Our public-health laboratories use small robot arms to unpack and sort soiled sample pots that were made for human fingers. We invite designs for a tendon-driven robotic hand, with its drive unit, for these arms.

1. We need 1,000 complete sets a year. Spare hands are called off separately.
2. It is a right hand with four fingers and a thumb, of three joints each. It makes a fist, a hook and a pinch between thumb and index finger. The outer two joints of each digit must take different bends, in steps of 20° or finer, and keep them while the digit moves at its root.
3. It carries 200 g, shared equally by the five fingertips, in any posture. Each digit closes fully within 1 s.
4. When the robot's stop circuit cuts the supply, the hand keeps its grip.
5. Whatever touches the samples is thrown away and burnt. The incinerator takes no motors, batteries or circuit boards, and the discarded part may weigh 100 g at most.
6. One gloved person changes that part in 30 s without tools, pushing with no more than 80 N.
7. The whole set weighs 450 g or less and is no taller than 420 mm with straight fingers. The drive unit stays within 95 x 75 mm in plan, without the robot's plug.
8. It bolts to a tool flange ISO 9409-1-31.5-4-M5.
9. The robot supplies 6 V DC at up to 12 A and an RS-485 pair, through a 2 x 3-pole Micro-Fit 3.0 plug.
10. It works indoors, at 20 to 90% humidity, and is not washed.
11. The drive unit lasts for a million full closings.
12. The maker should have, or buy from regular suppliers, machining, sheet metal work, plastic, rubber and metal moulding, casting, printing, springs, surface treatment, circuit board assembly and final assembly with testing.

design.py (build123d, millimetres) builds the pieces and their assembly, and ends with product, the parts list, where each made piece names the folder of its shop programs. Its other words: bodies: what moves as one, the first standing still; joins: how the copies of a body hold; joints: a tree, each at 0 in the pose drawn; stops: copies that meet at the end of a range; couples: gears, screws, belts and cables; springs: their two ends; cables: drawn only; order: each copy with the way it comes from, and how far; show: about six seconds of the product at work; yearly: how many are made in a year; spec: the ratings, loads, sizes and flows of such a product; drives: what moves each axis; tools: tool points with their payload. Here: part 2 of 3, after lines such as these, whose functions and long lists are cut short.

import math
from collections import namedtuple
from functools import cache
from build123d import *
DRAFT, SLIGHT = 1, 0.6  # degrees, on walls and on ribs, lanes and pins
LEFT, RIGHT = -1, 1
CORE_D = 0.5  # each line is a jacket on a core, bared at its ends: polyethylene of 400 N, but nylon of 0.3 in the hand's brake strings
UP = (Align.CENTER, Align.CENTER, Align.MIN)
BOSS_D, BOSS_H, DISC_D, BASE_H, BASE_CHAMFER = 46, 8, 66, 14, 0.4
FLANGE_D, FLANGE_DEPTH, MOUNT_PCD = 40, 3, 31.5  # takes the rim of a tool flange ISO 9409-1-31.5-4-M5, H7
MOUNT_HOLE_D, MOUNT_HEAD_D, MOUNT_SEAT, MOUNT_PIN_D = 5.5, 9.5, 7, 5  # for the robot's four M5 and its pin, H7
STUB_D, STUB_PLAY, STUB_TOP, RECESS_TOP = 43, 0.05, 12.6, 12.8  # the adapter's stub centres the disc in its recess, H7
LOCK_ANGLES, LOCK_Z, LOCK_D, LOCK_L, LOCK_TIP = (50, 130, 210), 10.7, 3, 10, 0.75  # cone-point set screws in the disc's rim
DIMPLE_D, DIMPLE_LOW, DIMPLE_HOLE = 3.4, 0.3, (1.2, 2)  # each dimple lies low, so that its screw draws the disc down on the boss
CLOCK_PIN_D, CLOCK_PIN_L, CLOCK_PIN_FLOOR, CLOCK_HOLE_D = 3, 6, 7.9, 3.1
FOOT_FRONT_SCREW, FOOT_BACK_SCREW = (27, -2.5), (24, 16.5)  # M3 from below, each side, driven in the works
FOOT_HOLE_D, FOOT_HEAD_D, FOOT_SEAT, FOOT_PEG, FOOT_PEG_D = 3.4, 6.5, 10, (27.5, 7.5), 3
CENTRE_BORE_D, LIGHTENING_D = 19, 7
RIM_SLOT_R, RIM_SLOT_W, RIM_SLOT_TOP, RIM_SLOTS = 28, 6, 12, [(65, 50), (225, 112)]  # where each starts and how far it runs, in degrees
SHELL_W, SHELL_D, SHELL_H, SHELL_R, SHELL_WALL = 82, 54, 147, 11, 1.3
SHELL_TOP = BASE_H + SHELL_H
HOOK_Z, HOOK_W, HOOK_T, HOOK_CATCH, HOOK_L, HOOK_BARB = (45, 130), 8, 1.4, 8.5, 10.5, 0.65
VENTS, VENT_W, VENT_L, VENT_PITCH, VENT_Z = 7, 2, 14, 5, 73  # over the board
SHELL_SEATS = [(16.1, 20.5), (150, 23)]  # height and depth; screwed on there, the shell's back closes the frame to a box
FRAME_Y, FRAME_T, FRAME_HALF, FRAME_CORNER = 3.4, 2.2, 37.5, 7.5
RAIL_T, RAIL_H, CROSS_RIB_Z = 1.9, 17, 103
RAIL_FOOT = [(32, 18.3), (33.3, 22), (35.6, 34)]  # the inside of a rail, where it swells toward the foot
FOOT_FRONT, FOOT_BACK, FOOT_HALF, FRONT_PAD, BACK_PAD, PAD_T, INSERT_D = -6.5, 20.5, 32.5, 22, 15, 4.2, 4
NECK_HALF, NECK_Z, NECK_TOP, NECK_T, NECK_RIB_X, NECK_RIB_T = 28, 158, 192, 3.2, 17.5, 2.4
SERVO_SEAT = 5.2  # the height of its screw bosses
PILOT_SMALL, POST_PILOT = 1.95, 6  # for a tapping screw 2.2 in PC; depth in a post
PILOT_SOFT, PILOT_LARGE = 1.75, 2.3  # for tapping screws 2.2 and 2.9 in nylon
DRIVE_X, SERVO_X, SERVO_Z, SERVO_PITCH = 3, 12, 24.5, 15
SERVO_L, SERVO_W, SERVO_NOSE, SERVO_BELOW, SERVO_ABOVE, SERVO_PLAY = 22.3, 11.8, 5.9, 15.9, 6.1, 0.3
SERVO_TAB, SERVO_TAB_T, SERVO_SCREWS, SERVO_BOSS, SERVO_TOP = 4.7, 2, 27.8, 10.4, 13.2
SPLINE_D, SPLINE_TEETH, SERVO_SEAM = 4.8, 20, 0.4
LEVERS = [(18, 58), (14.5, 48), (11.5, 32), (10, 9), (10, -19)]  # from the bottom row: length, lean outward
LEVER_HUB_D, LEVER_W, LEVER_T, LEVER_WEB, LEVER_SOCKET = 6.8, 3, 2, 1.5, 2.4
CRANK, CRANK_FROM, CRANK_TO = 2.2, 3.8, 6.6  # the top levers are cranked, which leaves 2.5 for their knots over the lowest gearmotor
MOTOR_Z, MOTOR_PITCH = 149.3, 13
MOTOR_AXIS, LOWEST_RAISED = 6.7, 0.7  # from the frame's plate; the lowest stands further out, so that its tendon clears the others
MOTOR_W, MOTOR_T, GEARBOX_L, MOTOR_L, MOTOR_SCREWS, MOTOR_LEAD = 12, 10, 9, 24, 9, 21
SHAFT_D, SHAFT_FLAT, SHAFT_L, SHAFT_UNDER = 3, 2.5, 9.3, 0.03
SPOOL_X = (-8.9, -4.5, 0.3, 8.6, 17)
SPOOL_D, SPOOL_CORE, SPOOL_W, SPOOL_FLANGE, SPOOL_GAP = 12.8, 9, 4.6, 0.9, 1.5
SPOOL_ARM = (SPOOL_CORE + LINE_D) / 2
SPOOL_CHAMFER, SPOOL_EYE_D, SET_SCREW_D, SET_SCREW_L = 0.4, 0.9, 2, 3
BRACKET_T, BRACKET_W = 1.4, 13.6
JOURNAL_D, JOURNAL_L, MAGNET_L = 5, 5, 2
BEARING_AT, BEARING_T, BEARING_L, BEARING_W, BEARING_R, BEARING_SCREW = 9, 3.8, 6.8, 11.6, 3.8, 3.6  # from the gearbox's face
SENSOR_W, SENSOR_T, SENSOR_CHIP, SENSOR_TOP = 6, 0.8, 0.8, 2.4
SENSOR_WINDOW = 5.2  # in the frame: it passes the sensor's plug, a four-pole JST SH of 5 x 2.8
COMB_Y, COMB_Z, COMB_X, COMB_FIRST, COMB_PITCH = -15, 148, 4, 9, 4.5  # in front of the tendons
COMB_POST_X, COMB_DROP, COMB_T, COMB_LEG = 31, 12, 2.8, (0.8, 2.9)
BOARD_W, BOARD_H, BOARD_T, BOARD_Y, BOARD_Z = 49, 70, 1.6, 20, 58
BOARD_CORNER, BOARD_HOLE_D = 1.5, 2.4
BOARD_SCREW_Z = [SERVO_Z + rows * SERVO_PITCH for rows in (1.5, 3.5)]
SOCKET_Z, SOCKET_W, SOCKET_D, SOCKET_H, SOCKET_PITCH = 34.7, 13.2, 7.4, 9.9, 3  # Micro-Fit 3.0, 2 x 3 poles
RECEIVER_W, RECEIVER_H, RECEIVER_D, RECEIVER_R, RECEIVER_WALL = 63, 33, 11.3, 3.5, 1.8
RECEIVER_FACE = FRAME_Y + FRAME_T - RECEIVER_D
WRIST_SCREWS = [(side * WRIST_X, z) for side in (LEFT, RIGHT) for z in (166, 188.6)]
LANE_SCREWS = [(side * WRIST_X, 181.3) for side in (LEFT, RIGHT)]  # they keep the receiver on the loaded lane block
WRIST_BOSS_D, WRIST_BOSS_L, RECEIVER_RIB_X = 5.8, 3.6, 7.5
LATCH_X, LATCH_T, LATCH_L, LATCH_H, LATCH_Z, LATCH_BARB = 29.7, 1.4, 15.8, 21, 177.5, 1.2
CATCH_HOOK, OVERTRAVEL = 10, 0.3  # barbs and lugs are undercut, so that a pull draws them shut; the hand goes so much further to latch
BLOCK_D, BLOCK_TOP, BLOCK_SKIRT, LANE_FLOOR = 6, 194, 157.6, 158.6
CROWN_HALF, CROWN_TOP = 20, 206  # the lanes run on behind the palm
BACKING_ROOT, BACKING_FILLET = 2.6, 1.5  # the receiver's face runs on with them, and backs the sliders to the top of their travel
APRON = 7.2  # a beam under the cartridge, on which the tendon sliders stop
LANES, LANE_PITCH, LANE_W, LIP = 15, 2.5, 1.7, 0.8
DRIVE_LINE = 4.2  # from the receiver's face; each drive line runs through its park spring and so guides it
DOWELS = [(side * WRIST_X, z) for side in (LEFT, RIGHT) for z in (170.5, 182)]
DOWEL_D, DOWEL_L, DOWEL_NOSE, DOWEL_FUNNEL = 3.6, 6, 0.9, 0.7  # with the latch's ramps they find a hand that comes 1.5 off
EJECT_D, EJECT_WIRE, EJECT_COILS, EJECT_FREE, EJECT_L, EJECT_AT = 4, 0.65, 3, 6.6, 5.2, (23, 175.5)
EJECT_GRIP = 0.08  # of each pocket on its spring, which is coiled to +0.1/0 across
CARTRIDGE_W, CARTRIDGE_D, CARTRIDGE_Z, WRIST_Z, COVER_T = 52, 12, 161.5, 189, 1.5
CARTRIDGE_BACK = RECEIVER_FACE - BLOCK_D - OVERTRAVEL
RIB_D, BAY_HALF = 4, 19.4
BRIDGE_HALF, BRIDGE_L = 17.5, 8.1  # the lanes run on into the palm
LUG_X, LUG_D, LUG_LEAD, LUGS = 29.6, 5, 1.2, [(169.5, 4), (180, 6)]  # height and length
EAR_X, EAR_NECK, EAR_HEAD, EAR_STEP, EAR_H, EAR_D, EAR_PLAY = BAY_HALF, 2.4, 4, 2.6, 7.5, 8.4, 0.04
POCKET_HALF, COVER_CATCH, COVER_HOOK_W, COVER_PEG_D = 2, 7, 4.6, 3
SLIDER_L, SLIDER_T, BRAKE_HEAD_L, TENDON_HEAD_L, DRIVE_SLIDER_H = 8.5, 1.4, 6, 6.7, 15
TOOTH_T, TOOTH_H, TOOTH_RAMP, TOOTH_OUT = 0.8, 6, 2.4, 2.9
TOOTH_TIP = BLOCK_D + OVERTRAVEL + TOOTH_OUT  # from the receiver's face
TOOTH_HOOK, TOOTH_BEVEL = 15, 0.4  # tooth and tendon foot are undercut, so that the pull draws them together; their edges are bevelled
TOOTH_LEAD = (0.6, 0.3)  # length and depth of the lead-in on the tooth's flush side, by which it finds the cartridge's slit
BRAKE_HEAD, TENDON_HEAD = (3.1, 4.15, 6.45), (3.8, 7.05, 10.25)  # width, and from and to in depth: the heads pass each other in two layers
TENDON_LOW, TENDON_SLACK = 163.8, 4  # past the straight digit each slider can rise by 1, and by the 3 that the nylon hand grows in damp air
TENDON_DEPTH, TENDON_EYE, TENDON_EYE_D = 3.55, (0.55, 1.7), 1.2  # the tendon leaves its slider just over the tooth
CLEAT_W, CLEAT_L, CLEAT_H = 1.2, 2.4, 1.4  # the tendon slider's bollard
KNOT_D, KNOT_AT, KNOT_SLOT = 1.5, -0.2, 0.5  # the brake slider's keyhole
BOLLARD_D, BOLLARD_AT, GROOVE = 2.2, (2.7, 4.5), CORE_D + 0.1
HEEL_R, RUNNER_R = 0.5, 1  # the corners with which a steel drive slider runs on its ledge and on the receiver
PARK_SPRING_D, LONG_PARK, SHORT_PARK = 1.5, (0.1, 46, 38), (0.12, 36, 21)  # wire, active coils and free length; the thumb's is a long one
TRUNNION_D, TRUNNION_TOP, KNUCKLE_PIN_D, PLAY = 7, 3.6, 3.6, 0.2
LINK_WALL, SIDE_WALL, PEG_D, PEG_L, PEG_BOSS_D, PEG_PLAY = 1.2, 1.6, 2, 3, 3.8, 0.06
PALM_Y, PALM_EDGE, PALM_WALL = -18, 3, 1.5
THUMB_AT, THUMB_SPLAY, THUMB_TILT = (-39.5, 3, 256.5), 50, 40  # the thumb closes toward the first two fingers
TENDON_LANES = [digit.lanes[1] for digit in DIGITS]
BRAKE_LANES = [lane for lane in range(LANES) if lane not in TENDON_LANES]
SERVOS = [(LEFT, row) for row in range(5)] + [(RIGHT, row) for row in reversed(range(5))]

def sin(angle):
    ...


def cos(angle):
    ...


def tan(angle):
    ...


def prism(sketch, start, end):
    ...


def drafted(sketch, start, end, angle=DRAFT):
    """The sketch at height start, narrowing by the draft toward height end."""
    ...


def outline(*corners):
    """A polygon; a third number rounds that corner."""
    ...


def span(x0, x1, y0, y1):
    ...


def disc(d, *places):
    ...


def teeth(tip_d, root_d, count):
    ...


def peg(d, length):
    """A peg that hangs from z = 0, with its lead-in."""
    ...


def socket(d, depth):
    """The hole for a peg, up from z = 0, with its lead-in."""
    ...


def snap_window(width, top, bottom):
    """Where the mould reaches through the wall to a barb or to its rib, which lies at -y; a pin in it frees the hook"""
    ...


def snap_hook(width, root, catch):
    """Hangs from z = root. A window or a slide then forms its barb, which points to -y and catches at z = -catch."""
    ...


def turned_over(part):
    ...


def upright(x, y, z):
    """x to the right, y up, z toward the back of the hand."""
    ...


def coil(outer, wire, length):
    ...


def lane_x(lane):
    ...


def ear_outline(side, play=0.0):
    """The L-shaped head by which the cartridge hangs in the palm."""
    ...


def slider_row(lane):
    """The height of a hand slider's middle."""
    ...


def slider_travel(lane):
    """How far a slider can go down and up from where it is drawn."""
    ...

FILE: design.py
def lane_strip(lane, right, below, above):
    """What a stretch of the slider, from below its middle to above it, passes over, from the lane's left wall to x = right."""
    down, up = slider_travel(lane)
    y = slider_row(lane) - WRIST_Z
    return span(lane_x(lane) - LANE_W / 2, lane_x(lane) + right, y - down - below, y + up + above)


def lane_end(lane):
    return slider_row(lane) - WRIST_Z + slider_travel(lane)[1] + SLIDER_L / 2 + 0.05


def tooth_slit(lane, beside, below, above):
    """The tooth is flush with the slider's left face; the ledge that is left on the right carries the slider."""
    return lane_strip(lane, TOOTH_T - SLIDER_T / 2 + beside, below, above)


def ramp_room(lane):
    """A pocket in the cartridge's back, under the lane's end wall, for the sloping top of a parked tooth."""
    x, y, reach = lane_x(lane), lane_end(lane), TOOTH_H - SLIDER_L / 2 + 0.3
    wedge = outline((y - 0.1, 0), (y + reach, 0), (y, reach * TOOTH_OUT / TOOTH_RAMP), (y - 0.1, reach * TOOTH_OUT / TOOTH_RAMP))
    return Solid.extrude(Plane.YZ.offset(x - LANE_W / 2) * wedge.face(), (TOOTH_T + 0.52, 0, 0))


def on_wrist(places):
    return [(x, z - WRIST_Z) for x, z in places]


def lug_leads():
    """The bevel under each lug, which leads it between the latch arms."""
    corners = (LUG_X - LUG_LEAD, 0), (LUG_X + 0.1, 0), (LUG_X + 0.1, LUG_LEAD + 0.1)
    return [Solid.extrude(Plane.XZ.offset(WRIST_Z - z + length / 2) * outline(*[(side * x, depth) for x, depth in corners]).face(), (0, length, 0))
            for side in (LEFT, RIGHT) for z, length in LUGS]


def over_catch(side, back):
    """All that lies beyond the face on which lugs and barbs meet; back is the level of the cartridge's back."""
    face = [(side * x, back + LUG_D + (x - LUG_X) * tan(CATCH_HOOK)) for x in (LUG_X - 5, LUG_X + 1)]
    return Plane.XZ * outline(*face, *[(x, back + 2 * LUG_D) for x, _ in reversed(face)])


@cache
def cartridge_skin():
    half, bottom, depth = CARTRIDGE_W / 2, CARTRIDGE_Z - WRIST_Z, CARTRIDGE_D - COVER_T
    with BuildPart() as skin:
        add(drafted(outline((-half, bottom, 0.8), (half, bottom, 0.8), (half, 0, 0.8), (-half, 0, 0.8)), 0, depth, SLIGHT))
        add(drafted(span(-BRIDGE_HALF, BRIDGE_HALF, -1, BRIDGE_L), 0, RIB_D, SLIGHT))
        for side in (LEFT, RIGHT):
            with BuildPart():
                for z, length in LUGS:
                    add(drafted(span(side * (half - 1), side * LUG_X, z - WRIST_Z - length / 2, z - WRIST_Z + length / 2), 0, LUG_D + 1, SLIGHT))
                extrude(over_catch(side, 0), amount=40, both=True, mode=Mode.SUBTRACT)
            add(drafted(ear_outline(side), (CARTRIDGE_D - EAR_D) / 2, (CARTRIDGE_D + EAR_D) / 2, SLIGHT))
        add(lug_leads(), mode=Mode.SUBTRACT)
    return skin.part


POCKET_Y = (DOWELS[0][1] + DOWELS[1][1]) / 2 - WRIST_Z
COVER_HOOKS = [Location((x - math.copysign(POCKET_HALF - 0.12, x), POCKET_Y), math.copysign(90, -x)) for x, _ in DOWELS[::2]]


def cartridge_windows():
    return [place * window for place in COVER_HOOKS for window in snap_window(COVER_HOOK_W, -0.1, CARTRIDGE_D - COVER_T - COVER_CATCH + 0.05)]


def cover_windows():
    return [place * window for place in COVER_HOOKS for window in snap_window(COVER_HOOK_W, COVER_T + 0.1, -COVER_CATCH)]


def make_cartridge():
    depth = CARTRIDGE_D - COVER_T
    with BuildPart() as cartridge:
        add(cartridge_skin())
        add(drafted(span(-BAY_HALF, BAY_HALF, -40, 1), depth, RIB_D, SLIGHT), mode=Mode.SUBTRACT)
        for lane in range(LANES):
            add(drafted(lane_strip(lane, LANE_W / 2, SLIDER_L / 2 + 0.8, SLIDER_L / 2 + 0.05), RIB_D, LIP, SLIGHT), mode=Mode.SUBTRACT)
            add(drafted(tooth_slit(lane, 0.4, 0.3, SLIDER_L / 2 + 0.05), RIB_D, -0.1, SLIGHT), mode=Mode.SUBTRACT)
            add(ramp_room(lane), mode=Mode.SUBTRACT)
        for x in map(lane_x, TENDON_LANES):  # the tendon's way, flared toward the palm
            way = [(-0.3, -8), (0.85, -8), (0.85, BRIDGE_L - 1, 2), (1.5, BRIDGE_L + 0.2), (-0.95, BRIDGE_L + 0.2), (-0.3, BRIDGE_L - 1, 2)]
            add(prism(Pos(x, 0) * outline(*way), TENDON_DEPTH - 0.55, RIB_D), mode=Mode.SUBTRACT)
        bore = (DOWEL_D + PLAY + 0.05) / 2
        add(drafted(disc(2 * bore, *on_wrist(DOWELS)), 0, DOWEL_L + 0.2, SLIGHT), mode=Mode.SUBTRACT)
        with Locations(*on_wrist(DOWELS)):
            Cone(bore + DOWEL_FUNNEL, bore - 0.1, DOWEL_FUNNEL + 0.3, align=UP, mode=Mode.SUBTRACT)
        with Locations(*[(x, y, depth) for x, y in on_wrist(DOWELS)]):
            add(socket(COVER_PEG_D, PEG_L + 0.3).mirror(Plane.XY), mode=Mode.SUBTRACT)
        for x, y in on_wrist(DOWELS):  # each socket has the shape of a keyhole
            add(prism(span(x - 0.55, x + 0.55, y + 1, y + 3.2), depth - 1, depth), mode=Mode.SUBTRACT)
        low, high = (z - WRIST_Z for _, z in DOWELS[:2])
        for x, _ in DOWELS[::2]:
            for start, end in ((CARTRIDGE_Z - WRIST_Z + 1.4, low - 2.8), (POCKET_Y - 3, POCKET_Y + 3), (high + 2.8, -1.6)):
                add(drafted(span(x - POCKET_HALF, x + POCKET_HALF, start, end), depth, 1.5), mode=Mode.SUBTRACT)
        add(cartridge_windows(), mode=Mode.SUBTRACT)
    return cartridge.part


def make_cartridge_cover():
    """z = 0 lies on the cartridge. Its ribs keep the brake sliders in and guide the tendon sliders."""
    half, bottom, depth = CARTRIDGE_W / 2 - 0.1, CARTRIDGE_Z - WRIST_Z + 0.1, CARTRIDGE_D - COVER_T
    with BuildPart() as cover:
        add(drafted(outline((-half, bottom, 0.8), (half, bottom, 0.8), (half, -0.1, 0.8), (-half, -0.1, 0.8)), 0, COVER_T))
        for x in map(lane_x, BRAKE_LANES):
            add(drafted(span(x - 0.45, x + 0.45, bottom + 0.5, -1), 0, BRAKE_HEAD[2] + PLAY - depth, SLIGHT))
        with Locations(*on_wrist(DOWELS)):
            add(peg(COVER_PEG_D - PEG_PLAY, PEG_L))
        with Locations(*COVER_HOOKS):
            add(snap_hook(COVER_HOOK_W, 0, COVER_CATCH))
        add(cover_windows(), mode=Mode.SUBTRACT)
    return cover.part


def hook_rise(depth, hook=TOOTH_HOOK):
    """How far the face on which tooth and foot meet lies above the tooth's lowest edge, at this depth from the cartridge's back."""
    return (TOOTH_OUT - TOOTH_BEVEL - depth) * tan(hook)


def over_foot(hook):
    """The room for the tooth in a hand slider's blade, seen from the side."""
    edge, clear = LIP + TOOTH_BEVEL, TOOTH_OUT + PLAY
    return Plane.YZ * outline((hook_rise(edge, hook) - TOOTH_BEVEL, LIP), (SLIDER_L, LIP), (SLIDER_L, clear), (hook_rise(clear, hook), clear),
                              (hook_rise(edge, hook), edge))


def hand_slider(head, length, keyhole, deep, hook=0):
    """A blade whose lower half is a foot, on which the drive slider's tooth bears, and a head with a keyhole for the line's end. The blade is
    open above the foot, so that a parked tooth finds it however low it hangs on a slack line. z = 0 is the cartridge's back."""
    width, start, end = head
    half, blade = SLIDER_L / 2, SLIDER_T / 2
    with BuildPart() as slider:
        with BuildSketch(Plane.XY.offset(start)):
            add(outline((-width / 2, half - length, 0.7), (width / 2, half - length, 0.7), (width / 2, half), (-width / 2, half)))
            add(span(-blade, blade, -half, 0))
        extrude(amount=end - start)
        add(prism(keyhole, end - deep, end), mode=Mode.SUBTRACT)
        add(drafted(span(-blade - 0.03, blade + 0.03, -half, half), start, LIP + 0.1, SLIGHT))
        extrude(over_foot(hook), amount=1, both=True, mode=Mode.SUBTRACT)
    return slider.part


def make_brake_slider():
    """Its slot is narrower than the cover's rib, and its top is bevelled where the tendon sliders' heads pass over it."""
    half, top = SLIDER_L / 2, BRAKE_HEAD[2]
    with BuildPart() as slider:
        add(hand_slider(BRAKE_HEAD, BRAKE_HEAD_L, disc(KNOT_D, (0, KNOT_AT)) + span(-KNOT_SLOT / 2, KNOT_SLOT / 2, KNOT_AT, half), KNOT_D))
        extrude(Plane.YZ * outline((half - 0.8, top), (half, top - 0.4), (half, top)), amount=2, both=True, mode=Mode.SUBTRACT)
    return slider.part


def make_tendon_slider():
    """The tendon's spliced eye lies round a bollard in the head, where cover and palm keep it. From there the core runs through the head, down a
    groove in the blade and round a shoulder to the slider's top. Its foot is a hook, which the tooth draws away from the cover."""
    (x, y), (_, start, end), shoulder = TENDON_EYE, TENDON_HEAD, TENDON_DEPTH + CORE_D / 2
    way = outline((y - 0.6, 0), (SLIDER_L, 0), (SLIDER_L, shoulder), (y + 0.6, shoulder, 1.9), (y + 0.55, start), (y - 0.55, start))
    with BuildSketch() as keyhole:
        SlotOverall(CLEAT_L + 2 * GROOVE, CLEAT_W + 2 * GROOVE, rotation=90)
        add(span(-GROOVE / 2, GROOVE / 2, 0, SLIDER_L / 2))
        SlotOverall(CLEAT_L, CLEAT_W, rotation=90, mode=Mode.SUBTRACT)
    with BuildPart() as slider:
        add(hand_slider(TENDON_HEAD, TENDON_HEAD_L, keyhole.sketch, CLEAT_H, TOOTH_HOOK))
        extrude(Plane.YZ.offset(SLIDER_T / 2 - GROOVE) * way, amount=1, dir=(1, 0, 0), mode=Mode.SUBTRACT)
        add(prism(disc(TENDON_EYE_D, (x, y)), start, end), mode=Mode.SUBTRACT)
    return slider.part


def drive_slider(heel=0, runner=0.5):
    """x from the receiver's face toward the hand, y up from the lower edge of its tooth. The line's spliced eye lies in the groove round the
    bollard, in line with the tooth, where the lane's wall keeps it. The pull tilts it: its solid side bears on the lane's ledge below, and its
    back on the receiver above, far enough apart to spare the thin ledge."""
    front, face, tip, back = BLOCK_D - LIP - 0.1, SLIDER_T / 2, TOOTH_TIP, TOOTH_TIP - TOOTH_OUT
    corner, root = (front, 0, heel) if heel else (front, 0), front - heel
    hook = [(back - 0.2, 0), (back + LIP - 0.2, hook_rise(LIP - 0.2), 0.6), (tip - TOOTH_BEVEL, 0), (tip, TOOTH_BEVEL)]
    lead = outline((tip - TOOTH_LEAD[0], face), (tip, face), (tip, face - TOOTH_LEAD[1]))
    with BuildSketch() as groove:
        add(disc(BOLLARD_D + 2 * GROOVE, BOLLARD_AT) + disc(GROOVE + 0.2, (DRIVE_LINE - 0.1, 1)))
        make_hull()
        add(span(DRIVE_LINE - 0.5, DRIVE_LINE + 0.3, 0, 1))
        add(disc(BOLLARD_D, BOLLARD_AT), mode=Mode.SUBTRACT)
    with BuildPart() as slider:
        add(prism(outline((0.1, 0), corner, (front, DRIVE_SLIDER_H, 0.5), (0.1, DRIVE_SLIDER_H, runner)), -face, face))
        add(prism(outline((root, 0), *hook, (tip, TOOTH_H - TOOTH_RAMP), (back, TOOTH_H), (root, TOOTH_H)), face - TOOTH_T, face))
        extrude(Plane.XZ * lead, amount=TOOTH_H, both=True, mode=Mode.SUBTRACT)
        add(prism(groove.sketch, face - GROOVE, face), mode=Mode.SUBTRACT)
    return slider.part


def make_brake_drive_slider():
    return drive_slider()


def make_tendon_drive_slider():
    """Of steel, since the whole pull of a gearmotor passes from its thin tooth through the floor of the groove."""
    return drive_slider(HEEL_R, RUNNER_R)


def park_length(lane):
    return slider_row(lane) - LANE_FLOOR


def make_long_park_spring():
    return coil(PARK_SPRING_D, LONG_PARK[0], park_length(0))


def make_short_park_spring():
    return coil(PARK_SPRING_D, SHORT_PARK[0], park_length(1))


def make_thumb_park_spring():
    return coil(PARK_SPRING_D, LONG_PARK[0], park_length(TENDON_LANES[0]))


def make_eject_spring():
    return coil(EJECT_D, EJECT_WIRE, EJECT_L)


EJECT_SPRINGS = on_wrist([(side * EJECT_AT[0], EJECT_AT[1]) for side in (LEFT, RIGHT)])


@cache
def lane_block_skin():
    half, skirt, top, crown = CARTRIDGE_W / 2, BLOCK_SKIRT - WRIST_Z, BLOCK_TOP - WRIST_Z, CROWN_TOP - WRIST_Z
    right, seat = [(half, skirt, 1), (half, top, 1), (CROWN_HALF, top), (CROWN_HALF, crown, 1)], BLOCK_D + OVERTRAVEL - EJECT_L
    with BuildPart() as skin:
        add(drafted(outline(*right, *[(-x, *rest) for x, *rest in reversed(right)]), 0, BLOCK_D + APRON, SLIGHT))
        add(drafted(span(-half - 1, half + 1, TENDON_LOW - SLIDER_L / 2 - WRIST_Z - 0.05, crown + 1), BLOCK_D + APRON, BLOCK_D, SLIGHT),
            mode=Mode.SUBTRACT)
        with Locations(*[(x, y, BLOCK_D) for x, y in on_wrist(DOWELS)]):
            Cylinder(DOWEL_D / 2, DOWEL_L - 2 * DOWEL_NOSE, align=UP)
            with Locations((0, 0, DOWEL_L - 2 * DOWEL_NOSE)):
                Cone(DOWEL_D / 2, DOWEL_D / 2 - DOWEL_NOSE, 2 * DOWEL_NOSE, align=UP)
        add(drafted(disc(EJECT_D + 0.3, *EJECT_SPRINGS), BLOCK_D, seat + 0.7), mode=Mode.SUBTRACT)
        add(prism(disc(EJECT_D - EJECT_GRIP, *EJECT_SPRINGS), seat, BLOCK_D), mode=Mode.SUBTRACT)  # grips the spring's last coil
    return skin.part

def make_lane_block():
    """Fifteen lanes for the drive sliders and their springs, closed behind by the receiver. Its dowels take the pull of the lines."""
    floor, low, skirt = BLOCK_D - LIP, LANE_FLOOR - WRIST_Z, BLOCK_SKIRT - WRIST_Z
    flare = outline((low + 1, 0), (low + 1, DRIVE_LINE + 0.6), (low, DRIVE_LINE + 0.6), (skirt, BLOCK_D + 0.2), (skirt - 1, BLOCK_D + 0.2),
                    (skirt - 1, 0))
    with BuildPart() as mouth:
        way = [(0.58, low + 1), (0.58, skirt + 0.4), (0.88, skirt), (0.88, skirt - 1)]
        add(drafted(outline(*way, *[(-x, y) for x, y in reversed(way)]), 0, BLOCK_D + 1, SLIGHT))
        extrude(Plane.YZ * flare, amount=1, both=True, mode=Mode.INTERSECT)
    with BuildPart() as block:
        add(lane_block_skin())
        for lane in range(LANES):
            x = lane_x(lane)
            add(drafted(span(x - LANE_W / 2, x + LANE_W / 2, low, CROWN_TOP - WRIST_Z - 1), 0, floor, SLIGHT), mode=Mode.SUBTRACT)
            add(drafted(tooth_slit(lane, 0.18, 0.08, TOOTH_H + 0.08), 0, BLOCK_D + 0.1, SLIGHT), mode=Mode.SUBTRACT)
            add(Pos(x, 0) * mouth.part, mode=Mode.SUBTRACT)
        add(drafted(disc(WRIST_BOSS_D, *on_wrist(WRIST_SCREWS)), 0, -WRIST_BOSS_L))
        add(drafted(disc(PILOT_LARGE, *on_wrist(WRIST_SCREWS)), -WRIST_BOSS_L, BLOCK_D - 0.8, SLIGHT), mode=Mode.SUBTRACT)
        add(drafted(disc(PILOT_SOFT, *on_wrist(LANE_SCREWS)), 0, BLOCK_D - 0.6, SLIGHT), mode=Mode.SUBTRACT)
        screw = WRIST_SCREWS[0][1] - WRIST_Z
        for x, y in on_wrist(LANE_SCREWS):
            for start, end in ((low + 0.6, screw - 3.2), (screw + 3.2, EJECT_AT[1] - WRIST_Z - 3), (y + 2.1, y + 4)):
                add(drafted(span(x - 2, x + 2, start, end), 0, BLOCK_D - 1.6), mode=Mode.SUBTRACT)
    return block.part


def barb_outlines(side, inner, outer, more=0.0):
    return [span(side * inner, side * outer, z - WRIST_Z - length / 2 - more, z - WRIST_Z + length / 2 + more) for z, length in LUGS]


@cache
def receiver_skin():
    half, bottom, tip = RECEIVER_W / 2, SHELL_TOP - WRIST_Z, RECEIVER_D + LATCH_L
    top = bottom + RECEIVER_H
    right = [(half, bottom, RECEIVER_R), (half, top, RECEIVER_R), (CROWN_HALF, top), (CROWN_HALF, CROWN_TOP - WRIST_Z, 1)]
    with BuildPart() as skin:
        add(drafted(outline(*right, *[(-x, *rest) for x, *rest in reversed(right)]), 0, RECEIVER_D))
        chamfer(skin.faces().sort_by(Axis.Z)[-1].edges(), 0.4)
        add(drafted(disc(WRIST_BOSS_D + PLAY, *on_wrist(WRIST_SCREWS)), RECEIVER_D, RECEIVER_D - WRIST_BOSS_L), mode=Mode.SUBTRACT)
        for side in (LEFT, RIGHT):
            y = LATCH_Z - WRIST_Z
            add(drafted(span(side * (LATCH_X - 0.1), side * (LATCH_X + LATCH_T), y - LATCH_H / 2, y + LATCH_H / 2), RECEIVER_D - 0.5, tip, SLIGHT))
            for barb in barb_outlines(side, LATCH_X - LATCH_BARB, LATCH_X + LATCH_T / 2):
                add(drafted(barb, RECEIVER_D, tip, SLIGHT))
            ramp = outline(*[(side * x, z) for x, z in ((LATCH_X - LATCH_BARB, tip - 3.8), (LATCH_X + 0.1, tip), (LATCH_X - 2, tip))])
            extrude(Plane.XZ * ramp, amount=40, both=True, mode=Mode.SUBTRACT)
    return skin.part


def make_receiver():
    """Open behind, where the frame's neck closes it. Two latch arms hook over the cartridge's four lugs; once they are spread, the hand comes off."""
    half, bottom, floor = RECEIVER_W / 2 - RECEIVER_WALL, SHELL_TOP - WRIST_Z, RECEIVER_D - RECEIVER_WALL
    top, corner, back = bottom + RECEIVER_H - RECEIVER_WALL, RECEIVER_R - RECEIVER_WALL, RECEIVER_D + BLOCK_D + OVERTRAVEL
    root, crown = top + RECEIVER_WALL + 0.1, CROWN_TOP - WRIST_Z + 1
    behind_backing = outline((root, 0), (root + 0.2, RECEIVER_D - BACKING_ROOT, BACKING_FILLET), (crown, floor), (crown, 0))
    with BuildPart() as receiver:
        add(receiver_skin())
        add(drafted(outline((-half, bottom + RECEIVER_WALL, corner), (half, bottom + RECEIVER_WALL, corner), (half, top, corner),
                            (-half, top, corner)), 0, floor), mode=Mode.SUBTRACT)
        add(drafted(disc(WRIST_BOSS_D + 2.8, *on_wrist(WRIST_SCREWS)), floor, NECK_T, SLIGHT))
        for x in (-RECEIVER_RIB_X, RECEIVER_RIB_X):
            add(drafted(span(x - 0.65, x + 0.65, bottom + 1, top + 1), floor, NECK_T + 0.1, SLIGHT))
        add(receiver_skin(), mode=Mode.INTERSECT)
        extrude(Plane.YZ * behind_backing, amount=CROWN_HALF + 1, both=True, mode=Mode.SUBTRACT)
        add(prism(span(-NECK_HALF - 0.2, NECK_HALF + 0.2, bottom - 1, bottom + 3), 0, NECK_T + 0.1), mode=Mode.SUBTRACT)
        add(drafted(disc(3.3, *on_wrist(WRIST_SCREWS)), 0, RECEIVER_D - WRIST_BOSS_L, SLIGHT), mode=Mode.SUBTRACT)
        add(prism(disc(2.5, *on_wrist(LANE_SCREWS)), floor, RECEIVER_D), mode=Mode.SUBTRACT)
        for side in (LEFT, RIGHT):  # the window under each barb
            with BuildPart(mode=Mode.SUBTRACT):
                for window in barb_outlines(side, LATCH_X - LATCH_BARB - 1, LATCH_X + 0.22, 0.3):
                    add(drafted(window, 0, back + LUG_D + 1, SLIGHT))
                extrude(over_catch(side, back), amount=40, both=True, mode=Mode.SUBTRACT)
    return receiver.part


# ---- Drive pack


def servo_axis(side, row):
    return DRIVE_X + side * SERVO_X, SERVO_Z + row * SERVO_PITCH


def servo_screws():
    middle = SERVO_L / 2 - SERVO_NOSE
    return [(x + side * (middle + end * SERVO_SCREWS / 2), z) for side, row in SERVOS for x, z in [servo_axis(side, row)] for end in (-1, 1)]


def motor_station(k):
    """The side that gearmotor k lies on, the x of its face, and its height."""
    side = RIGHT if k % 2 else LEFT
    return side, SPOOL_X[k] + side * (SPOOL_W / 2 + SPOOL_GAP + BRACKET_T), MOTOR_Z - k * MOTOR_PITCH


def motor_axis(k):
    """How far its axis stands from the frame's plate."""
    return MOTOR_AXIS + LOWEST_RAISED * (k == 4)


def on_mount_circle(*angles):
    return [(MOUNT_PCD / 2 * cos(angle), MOUNT_PCD / 2 * sin(angle)) for angle in angles]


COMB_SCREWS = [(DRIVE_X + side * COMB_POST_X, COMB_Z - COMB_DROP) for side in (LEFT, RIGHT)]
BOARD_SCREWS = [(DRIVE_X, z) for z in BOARD_SCREW_Z]
BEARING_SCREWS = [(face - side * (BEARING_AT + BEARING_T / 2), z - BEARING_SCREW) for side, face, z in map(motor_station, range(5))]
SHELL_SCREWS = [(side * NECK_RIB_X, y, z) for z, y in SHELL_SEATS for side in (LEFT, RIGHT)]
FRAME_POSTS = [*[(at, FRAME_Y - COMB_Y - COMB_LEG[1]) for at in COMB_SCREWS], *[(at, FRAME_Y - BOARD_Y) for at in BOARD_SCREWS],
               *[((x, z), FRAME_Y - y) for x, y, z in SHELL_SCREWS[2:]]]
FOOT_SCREWS = [(side * x, y) for x, y in (FOOT_FRONT_SCREW, FOOT_BACK_SCREW) for side in (LEFT, RIGHT)]
FOOT_PEGS = [(side * FOOT_PEG[0], FOOT_PEG[1]) for side in (LEFT, RIGHT)]
MOUNT_HOLES, MOUNT_PIN, LIGHTENING = on_mount_circle(0, 90, 180, 270), on_mount_circle(45), on_mount_circle(225, 315)
CLOCK_PIN, STUB_R = on_mount_circle(135), (STUB_D - STUB_PLAY) / 2


def radial(r, z):
    """At each of the lock screws, with z outward."""
    return [Plane((r * cos(angle), r * sin(angle), z), z_dir=(cos(angle), sin(angle), 0)) for angle in LOCK_ANGLES]


def make_flange_adapter():
    """It is bolted to the robot first, from the tool side. The base then goes over its stub, and is locked from the side."""
    bore, boss = CENTRE_BORE_D / 2, BOSS_D / 2
    with BuildPart() as adapter:
        with BuildSketch(Plane.XZ) as section:
            Polygon((bore, STUB_TOP), (bore, FLANGE_DEPTH), (FLANGE_D / 2, FLANGE_DEPTH), (FLANGE_D / 2, 0), (boss, 0), (boss, BOSS_H),
                    (STUB_R, BOSS_H), (STUB_R, STUB_TOP), align=None)
            chamfer([v for v in section.vertices() if v.Y < 1 or (v.X > bore + 1 and v.Y > BOSS_H + 1)], BASE_CHAMFER)
        revolve(axis=Axis.Z)
        add(prism(disc(LIGHTENING_D, *LIGHTENING) + disc(MOUNT_PIN_D, *MOUNT_PIN), 0, STUB_TOP), mode=Mode.SUBTRACT)
        add(prism(disc(CLOCK_PIN_D, *CLOCK_PIN), CLOCK_PIN_FLOOR, STUB_TOP), mode=Mode.SUBTRACT)
        with Locations(*[(x, y, STUB_TOP) for x, y in MOUNT_HOLES]):
            CounterBoreHole(MOUNT_HOLE_D / 2, MOUNT_HEAD_D / 2, STUB_TOP - MOUNT_SEAT)
        with Locations(*radial(STUB_R, LOCK_Z - DIMPLE_LOW)):
            Hole(DIMPLE_HOLE[0] / 2, DIMPLE_HOLE[1])
            Cone(0, DIMPLE_D / 2, DIMPLE_D / 2, align=(Align.CENTER, Align.CENTER, Align.MAX), mode=Mode.SUBTRACT)
    return adapter.part


def make_base():
    """The frame is screwed to it from below, at the rim."""
    with BuildPart() as base:
        with BuildSketch(Plane.XZ) as section:
            Polygon((0, RECESS_TOP), (STUB_D / 2, RECESS_TOP), (STUB_D / 2, BOSS_H), (DISC_D / 2, BOSS_H), (DISC_D / 2, BASE_H), (0, BASE_H),
                    align=None)
            chamfer([v for v in section.vertices() if v.X > STUB_D / 2 + 1 or v.Y < BOSS_H + 1], BASE_CHAMFER)
        revolve(axis=Axis.Z)
        with BuildSketch(Plane.XY.offset(BOSS_H)):
            for start, sweep in RIM_SLOTS:
                with BuildLine() as middle:
                    CenterArc((0, 0), RIM_SLOT_R, start, sweep)
                SlotArc(middle.edge(), RIM_SLOT_W)
        extrude(amount=RIM_SLOT_TOP - BOSS_H, dir=(0, 0, 1), mode=Mode.SUBTRACT)
        with Locations(*[Plane((x, y, BOSS_H), z_dir=(0, 0, -1)) for x, y in FOOT_SCREWS]):
            CounterBoreHole(FOOT_HOLE_D / 2, FOOT_HEAD_D / 2, FOOT_SEAT - BOSS_H)
        add(prism(disc(FOOT_PEG_D, *FOOT_PEGS) + disc(CLOCK_HOLE_D, *CLOCK_PIN), BOSS_H, BASE_H), mode=Mode.SUBTRACT)
        with Locations(*radial(STUB_D / 2 - 1, LOCK_Z)):
            Cylinder(LOCK_D / 2, DISC_D / 2, align=UP, mode=Mode.SUBTRACT)
    return base.part


def frame_outline(inset, *foot):
    half, top, slant = FRAME_HALF - inset, FRAME_HALF - FRAME_CORNER - 0.41 * inset, FRAME_CORNER + 0.41 * inset
    right = [*foot, (half, NECK_Z - slant), (top, NECK_Z - inset)]
    return outline(*right, *[(-x, y) for x, y in reversed(right)])


def lower_slot(k):
    """For the gearmotor's lower screw. It opens toward the plate, so that the tendon's torque presses both screws into their slots' ends."""
    (side, face, z), axis = motor_station(k), motor_axis(k)
    x, y, half = face - side * BRACKET_T / 2, z - MOTOR_SCREWS / 2, BRACKET_T / 2 + 0.5
    with BuildPart() as slot:
        add(drafted(span(x - half, x + half, y - 0.95, y + 0.95), -FRAME_T, axis, SLIGHT))
        with Locations((x, y, axis)):
            Cylinder(0.85, 2 * half - 0.2, rotation=(0, 90, 0))
    return slot.part


def neck_rib(x):
    """From the cross rib behind the lower gearmotors to the top of the neck, where it runs out."""
    side = outline((CROSS_RIB_Z, 0), (NECK_TOP - 1, 0), (NECK_TOP - 1, -FRAME_T - 2), (SHELL_TOP, -RAIL_H), (CROSS_RIB_Z, -RAIL_H))
    with BuildPart() as rib:
        add(drafted(span(x - NECK_RIB_T / 2, x + NECK_RIB_T / 2, CROSS_RIB_Z, NECK_TOP - 1), -FRAME_T, -RAIL_H, SLIGHT))
        extrude(Plane.YZ * side, amount=FRAME_HALF, both=True, mode=Mode.INTERSECT)
    return rib.part


def on_sole(places):
    return [Plane((x, BASE_H, FRAME_Y - y), z_dir=(0, 1, 0)) for x, y in places]


def make_frame():
    """A deep tray. Two ribs lead the tendons' pull from the wrist past the gearmotors, and its top wall and a cross rib pass it to the rails.
    x across, y the height above the floor, z from the plate's front toward the levers."""
    with BuildPart() as frame:
        add(drafted(frame_outline(0, (FRAME_HALF - FRAME_CORNER, BASE_H), (FRAME_HALF, BASE_H + FRAME_CORNER)), 0, -RAIL_H, SLIGHT))
        add(drafted(frame_outline(RAIL_T, (BACK_PAD, BASE_H + RAIL_T), *RAIL_FOOT), -RAIL_H, -FRAME_T, SLIGHT), mode=Mode.SUBTRACT)
        for bottom, start, end in ((NECK_Z - 1, -FRAME_T, 0), (SHELL_TOP - 1, 0, NECK_T - FRAME_T)):
            add(prism(outline((-NECK_HALF, bottom), (NECK_HALF, bottom), (NECK_HALF, NECK_TOP, 2), (-NECK_HALF, NECK_TOP, 2)), start, end))
        add([neck_rib(side * NECK_RIB_X) for side in (LEFT, RIGHT)])
        add(drafted(span(1 - FRAME_HALF, FRAME_HALF - 1, CROSS_RIB_Z - 0.9, CROSS_RIB_Z + 0.9), -FRAME_T, -RAIL_H, SLIGHT))
        # foot: a flat sole, and pads in front and behind for the inserts
        for start, end, thick, y in ((0, BACK_PAD + 1, RAIL_T, FOOT_BACK), (BACK_PAD, FOOT_HALF, PAD_T, FOOT_BACK),
                                     (FRONT_PAD, FOOT_HALF, PAD_T, FOOT_FRONT)):
            for side in (LEFT, RIGHT):
                add(drafted(span(side * (start - 0.5), side * end, BASE_H - 1, BASE_H + thick + 0.2), 0, FRAME_Y - y, SLIGHT))
        add(prism(span(-40, 40, 0, BASE_H), -20, 20), mode=Mode.SUBTRACT)
        with Locations(*on_sole(FOOT_SCREWS)):
            Cylinder(INSERT_D / 2 - 0.01, PAD_T + 0.2, align=UP, mode=Mode.SUBTRACT)
        with Locations(*on_sole(FOOT_PEGS)):
            add(peg(FOOT_PEG_D - PEG_PLAY, PEG_L))
        # the shelf that the receiver stands on
        add(drafted(span(-NECK_HALF, NECK_HALF, SHELL_TOP - 2.4, SHELL_TOP), 0, FRAME_Y - RECEIVER_FACE - 0.2, SLIGHT))
        # servo seats; each window has a notch for the lead
        add(drafted(disc(4.4, *servo_screws()), -FRAME_T, -SERVO_SEAT, SLIGHT))
        for side, row in SERVOS:
            (x, z), end, half = servo_axis(side, row), SERVO_L - SERVO_NOSE + SERVO_PLAY, SERVO_W / 2 + SERVO_PLAY
            window = span(x - side * (SERVO_NOSE + SERVO_PLAY), x + side * end, z - half, z + half)
            add(prism(window + span(x, x + side * (end + 1.3), z + 2.6, z + half), -SERVO_SEAT, 0), mode=Mode.SUBTRACT)
        add(drafted(disc(PILOT_SMALL, *servo_screws()), 0, -SERVO_SEAT, SLIGHT), mode=Mode.SUBTRACT)
        # gearmotor brackets, each with a saddle for the can, a seat and an abutment for the spool's bearing, and windows for two plugs
        for k in range(5):
            (side, face, z), axis = motor_station(k), motor_axis(k)
            add(drafted(span(face + side * 0.07, face - side * (BRACKET_T + 0.07), z - BRACKET_W / 2, z + BRACKET_W / 2), 0, axis + 2.6, SLIGHT))
            add(drafted(span(face + side * 15, face + side * 16.6, z - 6.3, z + 6.3), 0, axis - 3.2, SLIGHT))
            with Locations(Plane((face, z, axis), x_dir=(0, 1, 0), z_dir=(side, 0, 0))):
                add(prism(can_outline(0.05), 12, 18), mode=Mode.SUBTRACT)
                for x, d in ((0, 4.1), (MOTOR_SCREWS / 2, 1.7)):  # slots for the bush and the upper screw
                    slot = outline((x - d / 2, 0), (x + d / 2, 0), (x + d / 2 + 0.07, 6 * side), (x - d / 2 - 0.07, 6 * side))
                    add(prism(slot + disc(d, (x, 0)), -2, 1), mode=Mode.SUBTRACT)
            near, far, top, seat = face - side * BEARING_AT, face - side * (BEARING_AT + BEARING_L), z + BEARING_W / 2 + 0.03, axis - MOTOR_AXIS
            add(prism(span(near, far, top, top + 1.2), 0, seat + 1.5))
            if seat:
                add(prism(span(near, far, z - BEARING_W / 2, top), 0, seat))
            add(prism(span(face + side * (MOTOR_LEAD - 2.9), face + side * (MOTOR_LEAD + 0.4), z - 3.4, z + 0.9), -FRAME_T, 0), mode=Mode.SUBTRACT)
            window = span(near - side * (BEARING_T + 0.2), near - side * (BEARING_T + 3.4), z - SENSOR_WINDOW / 2, z + SENSOR_WINDOW / 2)
            add(prism(window, -FRAME_T, seat), mode=Mode.SUBTRACT)
        add([lower_slot(k) for k in range(5)], mode=Mode.SUBTRACT)
        add(prism(disc(2.5, *BEARING_SCREWS), -FRAME_T, LOWEST_RAISED), mode=Mode.SUBTRACT)
        # posts for the comb, the board and the shell, each cored from the other side
        for x, z in BOARD_SCREWS:
            add(drafted(span(x - 5.4, x + 5.4, z - 0.9, z + 0.9), -FRAME_T, FRAME_Y - BOARD_Y, SLIGHT))
        for at, top in FRAME_POSTS:
            root, inward = (0, -1) if top > 0 else (-FRAME_T, 1)
            add(drafted(disc(4.8, at), root, top, SLIGHT))
            add(drafted(disc(PILOT_SMALL, at), top, top + inward * POST_PILOT, SLIGHT), mode=Mode.SUBTRACT)
            add(drafted(disc(2.2, at), -FRAME_T - root, top + inward * (POST_PILOT + 1.2), SLIGHT), mode=Mode.SUBTRACT)
        for x, y, z in SHELL_SCREWS[:2]:
            add(drafted(disc(PILOT_SMALL, (x, z)), FRAME_Y - y, FRAME_Y - y + POST_PILOT, SLIGHT), mode=Mode.SUBTRACT)
        add(prism(disc(3.2, *WRIST_SCREWS), -FRAME_T, NECK_T - FRAME_T), mode=Mode.SUBTRACT)
    return frame.part


def comb_eye(side, row):
    return COMB_X + side * (COMB_FIRST + (4 - row) * COMB_PITCH)


def make_comb():
    """Ten eyes that hold the brake strings in their lanes. z is up, y = 0 the plane of the strings."""
    half, (front, back) = COMB_POST_X + 3, COMB_LEG
    with BuildPart() as comb:
        add(prism(outline((-half, -back, 1.5), (half, -back, 1.5), (half, back), (-half, back)), -COMB_T / 2, COMB_T / 2))
        for x in (-COMB_POST_X, COMB_POST_X):
            add(drafted(span(x - 3, x + 3, front, back), -COMB_T / 2, -COMB_DROP - 2.5, SLIGHT))
            slot = outline((x - 1.3, -COMB_DROP - 3), (x + 1.3, -COMB_DROP - 3), (x + 1.2, 1.3 - COMB_DROP, 1.1), (x - 1.2, 1.3 - COMB_DROP, 1.1))
            extrude(Plane.XZ * slot, amount=3, both=True, mode=Mode.SUBTRACT)
        with Locations(*[(comb_eye(*servo) - DRIVE_X, 0) for servo in SERVOS]):
            Cylinder(0.7, COMB_T, mode=Mode.SUBTRACT)
            Cone(0.7, 1.5, COMB_T / 2, align=UP, mode=Mode.SUBTRACT)
    return comb.part


def shell_outline(inset):
    x, y = SHELL_W / 2 - inset, SHELL_H / 2 - inset
    return outline(*[(a, b, SHELL_R - inset) for a, b in ((-x, -y), (x, -y), (x, y), (-x, y))])


def on_shell(z):
    return z - BASE_H - SHELL_H / 2


HOOKS = [(side, on_shell(z)) for side in (LEFT, RIGHT) for z in HOOK_Z]


def shell_body(inset):
    with BuildPart() as body:
        add(drafted(shell_outline(inset), 0, SHELL_D / 2 - inset))
        fillet(body.faces().sort_by(Axis.Z)[-1].edges(), SHELL_R - inset - 0.6)
    return body.part


def roof_notch(x, half, depth):
    return drafted(span(x - half, x + half, SHELL_H / 2 - 5, SHELL_H / 2 + 2), 0, depth, SLIGHT)


def foot_notch(depth):
    return drafted(span(-FOOT_HALF - 0.5, FOOT_HALF + 0.5, -SHELL_H / 2 - 2, PAD_T - SHELL_H / 2), 0, depth, SLIGHT)


def shell_half(foot_depth, neck_depth):
    """z = 0 is the parting face. Floor and roof are cut out for the frame, which locates the shell."""
    with BuildPart() as half:
        add(shell_body(0))
        add(shell_body(SHELL_WALL), mode=Mode.SUBTRACT)
        add(foot_notch(foot_depth), mode=Mode.SUBTRACT)
        add(roof_notch(0, NECK_HALF + 0.3, neck_depth), mode=Mode.SUBTRACT)
    return half.part


def make_shell_lever_side():
    wall = SHELL_W / 2 - SHELL_WALL
    with BuildPart() as half:
        add(shell_half(0.3 - FOOT_FRONT, -RECEIVER_FACE))
        add(roof_notch(0, CARTRIDGE_W / 2 + 0.4, 0.3 + APRON - CARTRIDGE_BACK), mode=Mode.SUBTRACT)
        for side, y in HOOKS:  # snap hooks, each on a strip down the wall
            inner, outer = wall - 0.15 - HOOK_T, wall - 0.15
            with BuildPart() as strip:
                add(drafted(span(side * (inner - 0.25), side * (wall + 0.8), y - HOOK_W / 2 - 0.25, y + HOOK_W / 2 + 0.25), SHELL_D / 2 - 3, 0,
                            SLIGHT))
                add(shell_body(SHELL_WALL / 2), mode=Mode.INTERSECT)
            hook = [(inner, 0), (outer, 0), (outer, -HOOK_CATCH), (wall + HOOK_BARB - 0.1, -HOOK_CATCH), (wall + HOOK_BARB - 0.1, -HOOK_CATCH - 0.4),
                    (outer - 0.2, -HOOK_L), (inner + 0.1, -HOOK_L)]
            with BuildPart() as tab:
                extrude(Plane.XZ.offset(-y) * outline(*[(side * x, z) for x, z in hook]), amount=HOOK_W, both=True)
                add(drafted(span(-SHELL_W, SHELL_W, y - HOOK_W / 2, y + HOOK_W / 2), 0, -HOOK_L, SLIGHT), mode=Mode.INTERSECT)
            add([strip.part, tab.part])
    return half.part


def hook_window(side, y):
    return prism(span(side * (SHELL_W / 2 - SHELL_WALL - 0.2), side * SHELL_W, y - HOOK_W / 2 - 0.3, y + HOOK_W / 2 + 0.3), HOOK_CATCH - 0.05,
                 HOOK_L)[0]


def screw_well(x, y, z):
    """Where the head of a screw lies sunk in the shell's back; the lower two are open downward."""
    well = disc(4.8, (x, on_shell(z)))
    if z < SHELL_R + BASE_H:
        well += span(x - 2.4, x + 2.4, -SHELL_H / 2 - 1, on_shell(z))
    return drafted(well, SHELL_D / 2, y + SHELL_WALL, SLIGHT)[0]


def make_shell_board_side():
    """With four sunk screws, vents, and a window for the supply plug and its latch"""
    with BuildSketch() as openings:
        with Locations((DRIVE_X, on_shell(SOCKET_Z) - 2)):
            RectangleRounded(SOCKET_W + 2, SOCKET_D + 6, 1)
        with Locations((DRIVE_X, on_shell(VENT_Z))):
            with GridLocations(VENT_PITCH, 0, VENTS, 1):
                SlotOverall(VENT_L, VENT_W, rotation=90)
    with BuildPart() as bosses:
        for x, y, z in SHELL_SCREWS:
            add(drafted(disc(7.2, (x, on_shell(z))), SHELL_D / 2, y + 0.02, SLIGHT))
        add(shell_body(SHELL_WALL / 2), mode=Mode.INTERSECT)
    with BuildPart() as half:
        add(shell_half(FOOT_BACK + 0.3, FRAME_Y + FRAME_T + 0.2))
        for side in (LEFT, RIGHT):
            add(roof_notch(side * NECK_RIB_X, NECK_RIB_T / 2 + 0.4, FRAME_Y + RAIL_H + 0.3), mode=Mode.SUBTRACT)
        add(bosses.part)
        for x, y, z in SHELL_SCREWS[:2]:  # the floors of the lower wells stand out of the round edge
            add(prism(span(x - 3.6, x + 3.6, 0.05 - SHELL_H / 2, on_shell(z) + 1), y + 0.02, y + SHELL_WALL))
        add([screw_well(*at) for at in SHELL_SCREWS], mode=Mode.SUBTRACT)
        add(prism(disc(2.5, *[(x, on_shell(z)) for x, _, z in SHELL_SCREWS]), FOOT_BACK, SHELL_D / 2), mode=Mode.SUBTRACT)
        add([hook_window(*hook) for hook in HOOKS], mode=Mode.SUBTRACT)
        add(prism(openings.sketch, SHELL_D / 2 - 2, SHELL_D / 2), mode=Mode.SUBTRACT)
    return turned_over(half.part)


def make_board():
    with BuildPart() as board:
        with BuildSketch():
            RectangleRounded(BOARD_W, BOARD_H, BOARD_CORNER)
            with Locations(*[(0, z - BOARD_Z) for z in BOARD_SCREW_Z]):
                Circle(BOARD_HOLE_D / 2, mode=Mode.SUBTRACT)
        extrude(amount=BOARD_T)
    return board.part


def lever_back(end, crank):
    """The back of a lever's arm, seen from the side."""
    return [(0, 0), *[(CRANK_FROM, 0), (CRANK_TO, crank)] * bool(crank), (end, crank)]


def lever(length, crank=0):
    """Along y; z = 0 is the back of the arm at the hub, the socket for the servo's spline below it."""
    back = lever_back(length + 1.3, crank)
    front = [(y - 0.6 * (y in (CRANK_FROM, CRANK_TO)), z + LEVER_T) for y, z in reversed(back)]
    with BuildPart() as arm:
        Cylinder(LEVER_HUB_D / 2, LEVER_T, align=UP)
        extrude(Plane.YZ * outline(*back, *front), amount=LEVER_W / 2, both=True)
        add(prism(disc(1.1, (0, length)), crank, crank + LEVER_T), mode=Mode.SUBTRACT)
        seat = LEVER_T - LEVER_WEB
        add(prism(disc(LEVER_HUB_D, (0, 0)), seat - LEVER_SOCKET, 0))
        add(prism(teeth(SPLINE_D + 0.04, SPLINE_D - 0.46, SPLINE_TEETH), seat - LEVER_SOCKET, seat), mode=Mode.SUBTRACT)
        with Locations((0, 0, LEVER_T)):
            CounterSinkHole(1.1, 2.25, counter_sink_angle=90)
    return arm.part


def make_lever_18():
    return lever(LEVERS[0][0])


def make_lever_14():
    return lever(LEVERS[1][0])


def make_lever_11():
    return lever(LEVERS[2][0])


def make_lever_10():
    return lever(LEVERS[3][0])


def make_cranked_lever():
    return lever(LEVERS[4][0], CRANK)


def make_spool():
    """A set screw holds it on the flat of the gearmotor's shaft, and its journal runs in a bearing of its own and holds the sensor's magnet.
    The tendon's core is knotted behind the eye in the outer flange."""
    bore, rim, core, half, end = SHAFT_D / 2, SPOOL_D / 2, SPOOL_CORE / 2, SPOOL_W / 2, SPOOL_W / 2 + JOURNAL_L
    groove, c = half - SPOOL_FLANGE, SPOOL_CHAMFER
    with BuildPart() as spool:
        with BuildSketch(Plane.XZ):
            flange = [(rim, half), (rim, groove + c), (rim - c, groove), (core, groove)]
            Polygon((bore, end), (JOURNAL_D / 2 - c, end), (JOURNAL_D / 2, end - c), (JOURNAL_D / 2, half), *flange,
                    *[(r, -z) for r, z in reversed(flange)], (bore + c, -half), (bore, c - half), align=None)
        revolve(axis=Axis.Z)
        with Locations(Plane.YZ):
            Cylinder(SET_SCREW_D / 2, rim, align=UP, mode=Mode.SUBTRACT)
        add(prism(disc(SPOOL_EYE_D, (-SPOOL_ARM, 0)), 0, half), mode=Mode.SUBTRACT)
    return spool.part


def journal_bore():
    with BuildPart() as bore:
        with Locations(Plane((0, 0, MOTOR_AXIS), z_dir=(0, 1, 0))):
            add(socket(JOURNAL_D + 0.1, BEARING_T))
    return bore.part


def make_spool_bearing():
    """Either pilot hole serves,
    on the left or on the right. y along the shaft, z from the frame"""
    half, top = BEARING_W / 2, MOTOR_AXIS + BEARING_R
    end_view = outline((-half, 0), (half, 0), (half - 0.1, MOTOR_AXIS - 1), (BEARING_R, top, 2), (-BEARING_R, top, 2), (0.1 - half, MOTOR_AXIS - 1))
    with BuildPart() as bearing:
        add(drafted(span(-half - 1, half + 1, 0, BEARING_L), 0, top, SLIGHT))
        extrude(Plane.XZ * end_view, amount=BEARING_L, both=True, mode=Mode.INTERSECT)
        pocket = span(-SENSOR_W / 2 - 0.15, SENSOR_W / 2 + 0.15, BEARING_T - 0.1, BEARING_T + SENSOR_CHIP + SENSOR_T + 0.2)
        add(drafted(pocket, 0, MOTOR_AXIS + SENSOR_TOP + 0.3, SLIGHT), mode=Mode.SUBTRACT)
        add(journal_bore(), mode=Mode.SUBTRACT)
        add(drafted(disc(PILOT_SOFT, *[(side * BEARING_SCREW, BEARING_T / 2) for side in (LEFT, RIGHT)]), 0, 4.9, SLIGHT), mode=Mode.SUBTRACT)
    return bearing.part


# ---- Bought parts


def make_servo():
    """z = 0 is the face that the tabs lie on; the output is on the z axis."""
    end, half = SERVO_L - SERVO_NOSE, SERVO_W / 2
    with BuildPart() as case:
        plan = outline(*[(x, y, 0.6) for x, y in ((-SERVO_NOSE, -half), (end, -half), (end, half), (-SERVO_NOSE, half))])
        add(prism(plan, -SERVO_BELOW, SERVO_ABOVE))
        seam = plan - offset(plan, -SERVO_SEAM / 2, mode=Mode.PRIVATE)  # of the gear cover
        add(prism(seam, SERVO_TAB_T, SERVO_TAB_T + SERVO_SEAM), mode=Mode.SUBTRACT)
        add(prism(span(-SERVO_NOSE - SERVO_TAB, end + SERVO_TAB, -half, half), 0, SERVO_TAB_T))
        add(prism(disc(SERVO_W - 0.4, (0, 0)) + disc(5.6, (6, 0)), SERVO_ABOVE, SERVO_BOSS))
        middle = SERVO_L / 2 - SERVO_NOSE
        add(prism(disc(2.3, (middle - SERVO_SCREWS / 2, 0), (middle + SERVO_SCREWS / 2, 0)), 0, SERVO_TAB_T), mode=Mode.SUBTRACT)
        add(prism(disc(4.06, (0, 0)), SERVO_ABOVE - 1, SERVO_BOSS), mode=Mode.SUBTRACT)
    return case.part

def make_servo_output():
    with BuildPart() as output:
        add(prism(disc(4, (0, 0)), SERVO_ABOVE - 1, SERVO_BOSS + 0.1))
        add(prism(teeth(SPLINE_D, SPLINE_D - 0.5, SPLINE_TEETH), SERVO_BOSS + 0.1, SERVO_TOP))
        add(prism(disc(2, (0, 0)), SERVO_TOP - 5, SERVO_TOP), mode=Mode.SUBTRACT)
    return output.part


def can_outline(play=0.0):
    with BuildSketch() as can:
        Circle(MOTOR_W / 2 + play)
        Rectangle(MOTOR_W + 1, MOTOR_T + 2 * play, mode=Mode.INTERSECT)
    return can.sketch


def make_gearmotor():
    """z = 0 is the gearbox's face, with two M1.6 holes and the bush."""
    with BuildPart() as motor:
        with BuildSketch():
            RectangleRounded(MOTOR_W, MOTOR_T, 0.6)
        extrude(amount=-GEARBOX_L)
        add(prism(can_outline(), -MOTOR_L, -GEARBOX_L))
        chamfer(motor.faces().sort_by(Axis.Z)[0].edges(), 0.5)
        add(prism(disc(5, (0, 0)), -MOTOR_L - 1, -MOTOR_L) + prism(disc(4, (0, 0)), 0, 0.7))
        add(prism(disc(SHAFT_D + 0.04, (0, 0)), -6, 0.7), mode=Mode.SUBTRACT)
        add(prism(disc(1.6, (-MOTOR_SCREWS / 2, 0), (MOTOR_SCREWS / 2, 0)), -2.5, 0), mode=Mode.SUBTRACT)
    return motor.part


def make_gearmotor_shaft():
    with BuildPart() as shaft:
        add(prism(disc(SHAFT_D - SHAFT_UNDER, (0, 0)), -6, SHAFT_L))
        add(prism(span(SHAFT_FLAT - SHAFT_D / 2, SHAFT_D, -SHAFT_D, SHAFT_D), 1.2, SHAFT_L), mode=Mode.SUBTRACT)
    return shaft.part


def make_magnet():
    with BuildPart() as magnet:
        Cylinder(SHAFT_D / 2 - 0.02, MAGNET_L, align=UP)
    return magnet.part


def make_angle_sensor():
    """A chip on a small board, in the axes of the bearing that holds it."""
    board = BEARING_T + SENSOR_CHIP
    with BuildPart() as sensor:
        add(prism(span(-SENSOR_W / 2, SENSOR_W / 2, board, board + SENSOR_T), 0.05, MOTOR_AXIS + SENSOR_TOP + 0.2))
        add(prism(span(-1.5, 1.5, BEARING_T + 0.02, board), MOTOR_AXIS - 1.5, MOTOR_AXIS + 1.5))
    return sensor.part


def make_supply_socket():
    half, side = SOCKET_W / 2, SOCKET_D / 2
    with BuildPart() as body:
        add(prism(span(-half, half, -side, side), 0, SOCKET_H))
        extrude(Plane.YZ * outline((-side, SOCKET_H), (-side - 1.4, SOCKET_H - 2.4), (-side, SOCKET_H - 2.4)), amount=0.7, both=True)
        with BuildSketch(Plane.XY.offset(SOCKET_H)):
            with GridLocations(SOCKET_PITCH, SOCKET_PITCH, 3, 2):
                Rectangle(2.5, 2.5)
                Rectangle(0.64, 0.64, mode=Mode.SUBTRACT)
        extrude(amount=-7, mode=Mode.SUBTRACT)
    return body.part


def screw(profile, recess):
    with BuildPart() as part:
        with BuildSketch(Plane.XZ):
            add(outline((0, profile[0][1]), *profile, (0, profile[-1][1])))
        revolve(axis=Axis.Z)
        top = profile[-1][1]
        add(prism(recess, top - 0.5 * max(top, 1.2), top), mode=Mode.SUBTRACT)
    return part.part


def cross(size):
    return span(-size / 2, size / 2, -0.25, 0.25) + span(-0.25, 0.25, -size / 2, size / 2)


def hexagon(flats):
    return teeth(flats / cos(30), flats / cos(30), 3)


def tapping_screw(d, length, head_d, head_h):
    return screw([(0.1 * d, -length), (d / 2, 0.8 * d - length), (d / 2, 0), (head_d / 2, 0), (head_d / 2, 0.55 * head_h), (head_d / 3, head_h)],
                 cross(d))


def make_small_screw():
    return tapping_screw(2.2, 6.5, 4.2, 1.8)


def make_wrist_screw():
    return tapping_screw(2.9, 16, 5.5, 2.4)


def make_foot_screw():
    return screw([(1.15, -8), (1.5, -7.65), (1.5, 0), (2.85, 0), (2.85, 0.3), (2.3, 1), (1.3, 1.65)], hexagon(2))


def make_foot_insert():
    with BuildPart() as insert:
        add(prism(disc(INSERT_D, (0, 0)) - disc(3, (0, 0)), -4, 0))
    return insert.part


def make_lever_screw():
    return screw([(0.8, -5), (1, -4.8), (1, -1.24), (2.24, 0)], hexagon(1.3))


def make_set_screw():
    return screw([(0.7, -SET_SCREW_L), (SET_SCREW_D / 2, 0.3 - SET_SCREW_L), (SET_SCREW_D / 2, 0)], hexagon(0.9))


def make_lock_screw():
    return screw([(LOCK_TIP / 2, -LOCK_L), (LOCK_D / 2, (LOCK_D - LOCK_TIP) / 2 - LOCK_L), (LOCK_D / 2, 0)], hexagon(1.5))


def make_clocking_pin():
    with BuildPart() as pin:
        Cylinder(CLOCK_PIN_D / 2, CLOCK_PIN_L, align=UP)
        chamfer(pin.edges().filter_by(GeomType.CIRCLE), 0.2)
    return pin.part


def make_motor_screw():
    return screw([(0.6, -3), (0.8, -2.8), (0.8, 0), (1.6, 0), (1.6, 0.6), (1, 1.3)], cross(1.5))


# ---- Where the pieces stand

PALM = upright(0, PALM_Y, WRIST_Z)
SEAT = Location(Plane(THUMB_AT, x_dir=(0, -1, 0), z_dir=(-cos(THUMB_SPLAY), 0, -sin(THUMB_SPLAY))))
CARTRIDGE = upright(0, CARTRIDGE_BACK, WRIST_Z)
FRAME = upright(0, FRAME_Y, 0)
SHELL = upright(0, 0, BASE_H + SHELL_H / 2)
BOARD = Location(Plane((DRIVE_X, BOARD_Y, BOARD_Z), x_dir=(-1, 0, 0), z_dir=(0, 1, 0)))
TURNED = Rot(180, 0, 0)
LOCKS = [Location(place) for place in radial(STUB_R - DIMPLE_D / 2 + DIMPLE_LOW + LOCK_TIP / 2 + LOCK_L, LOCK_Z)]
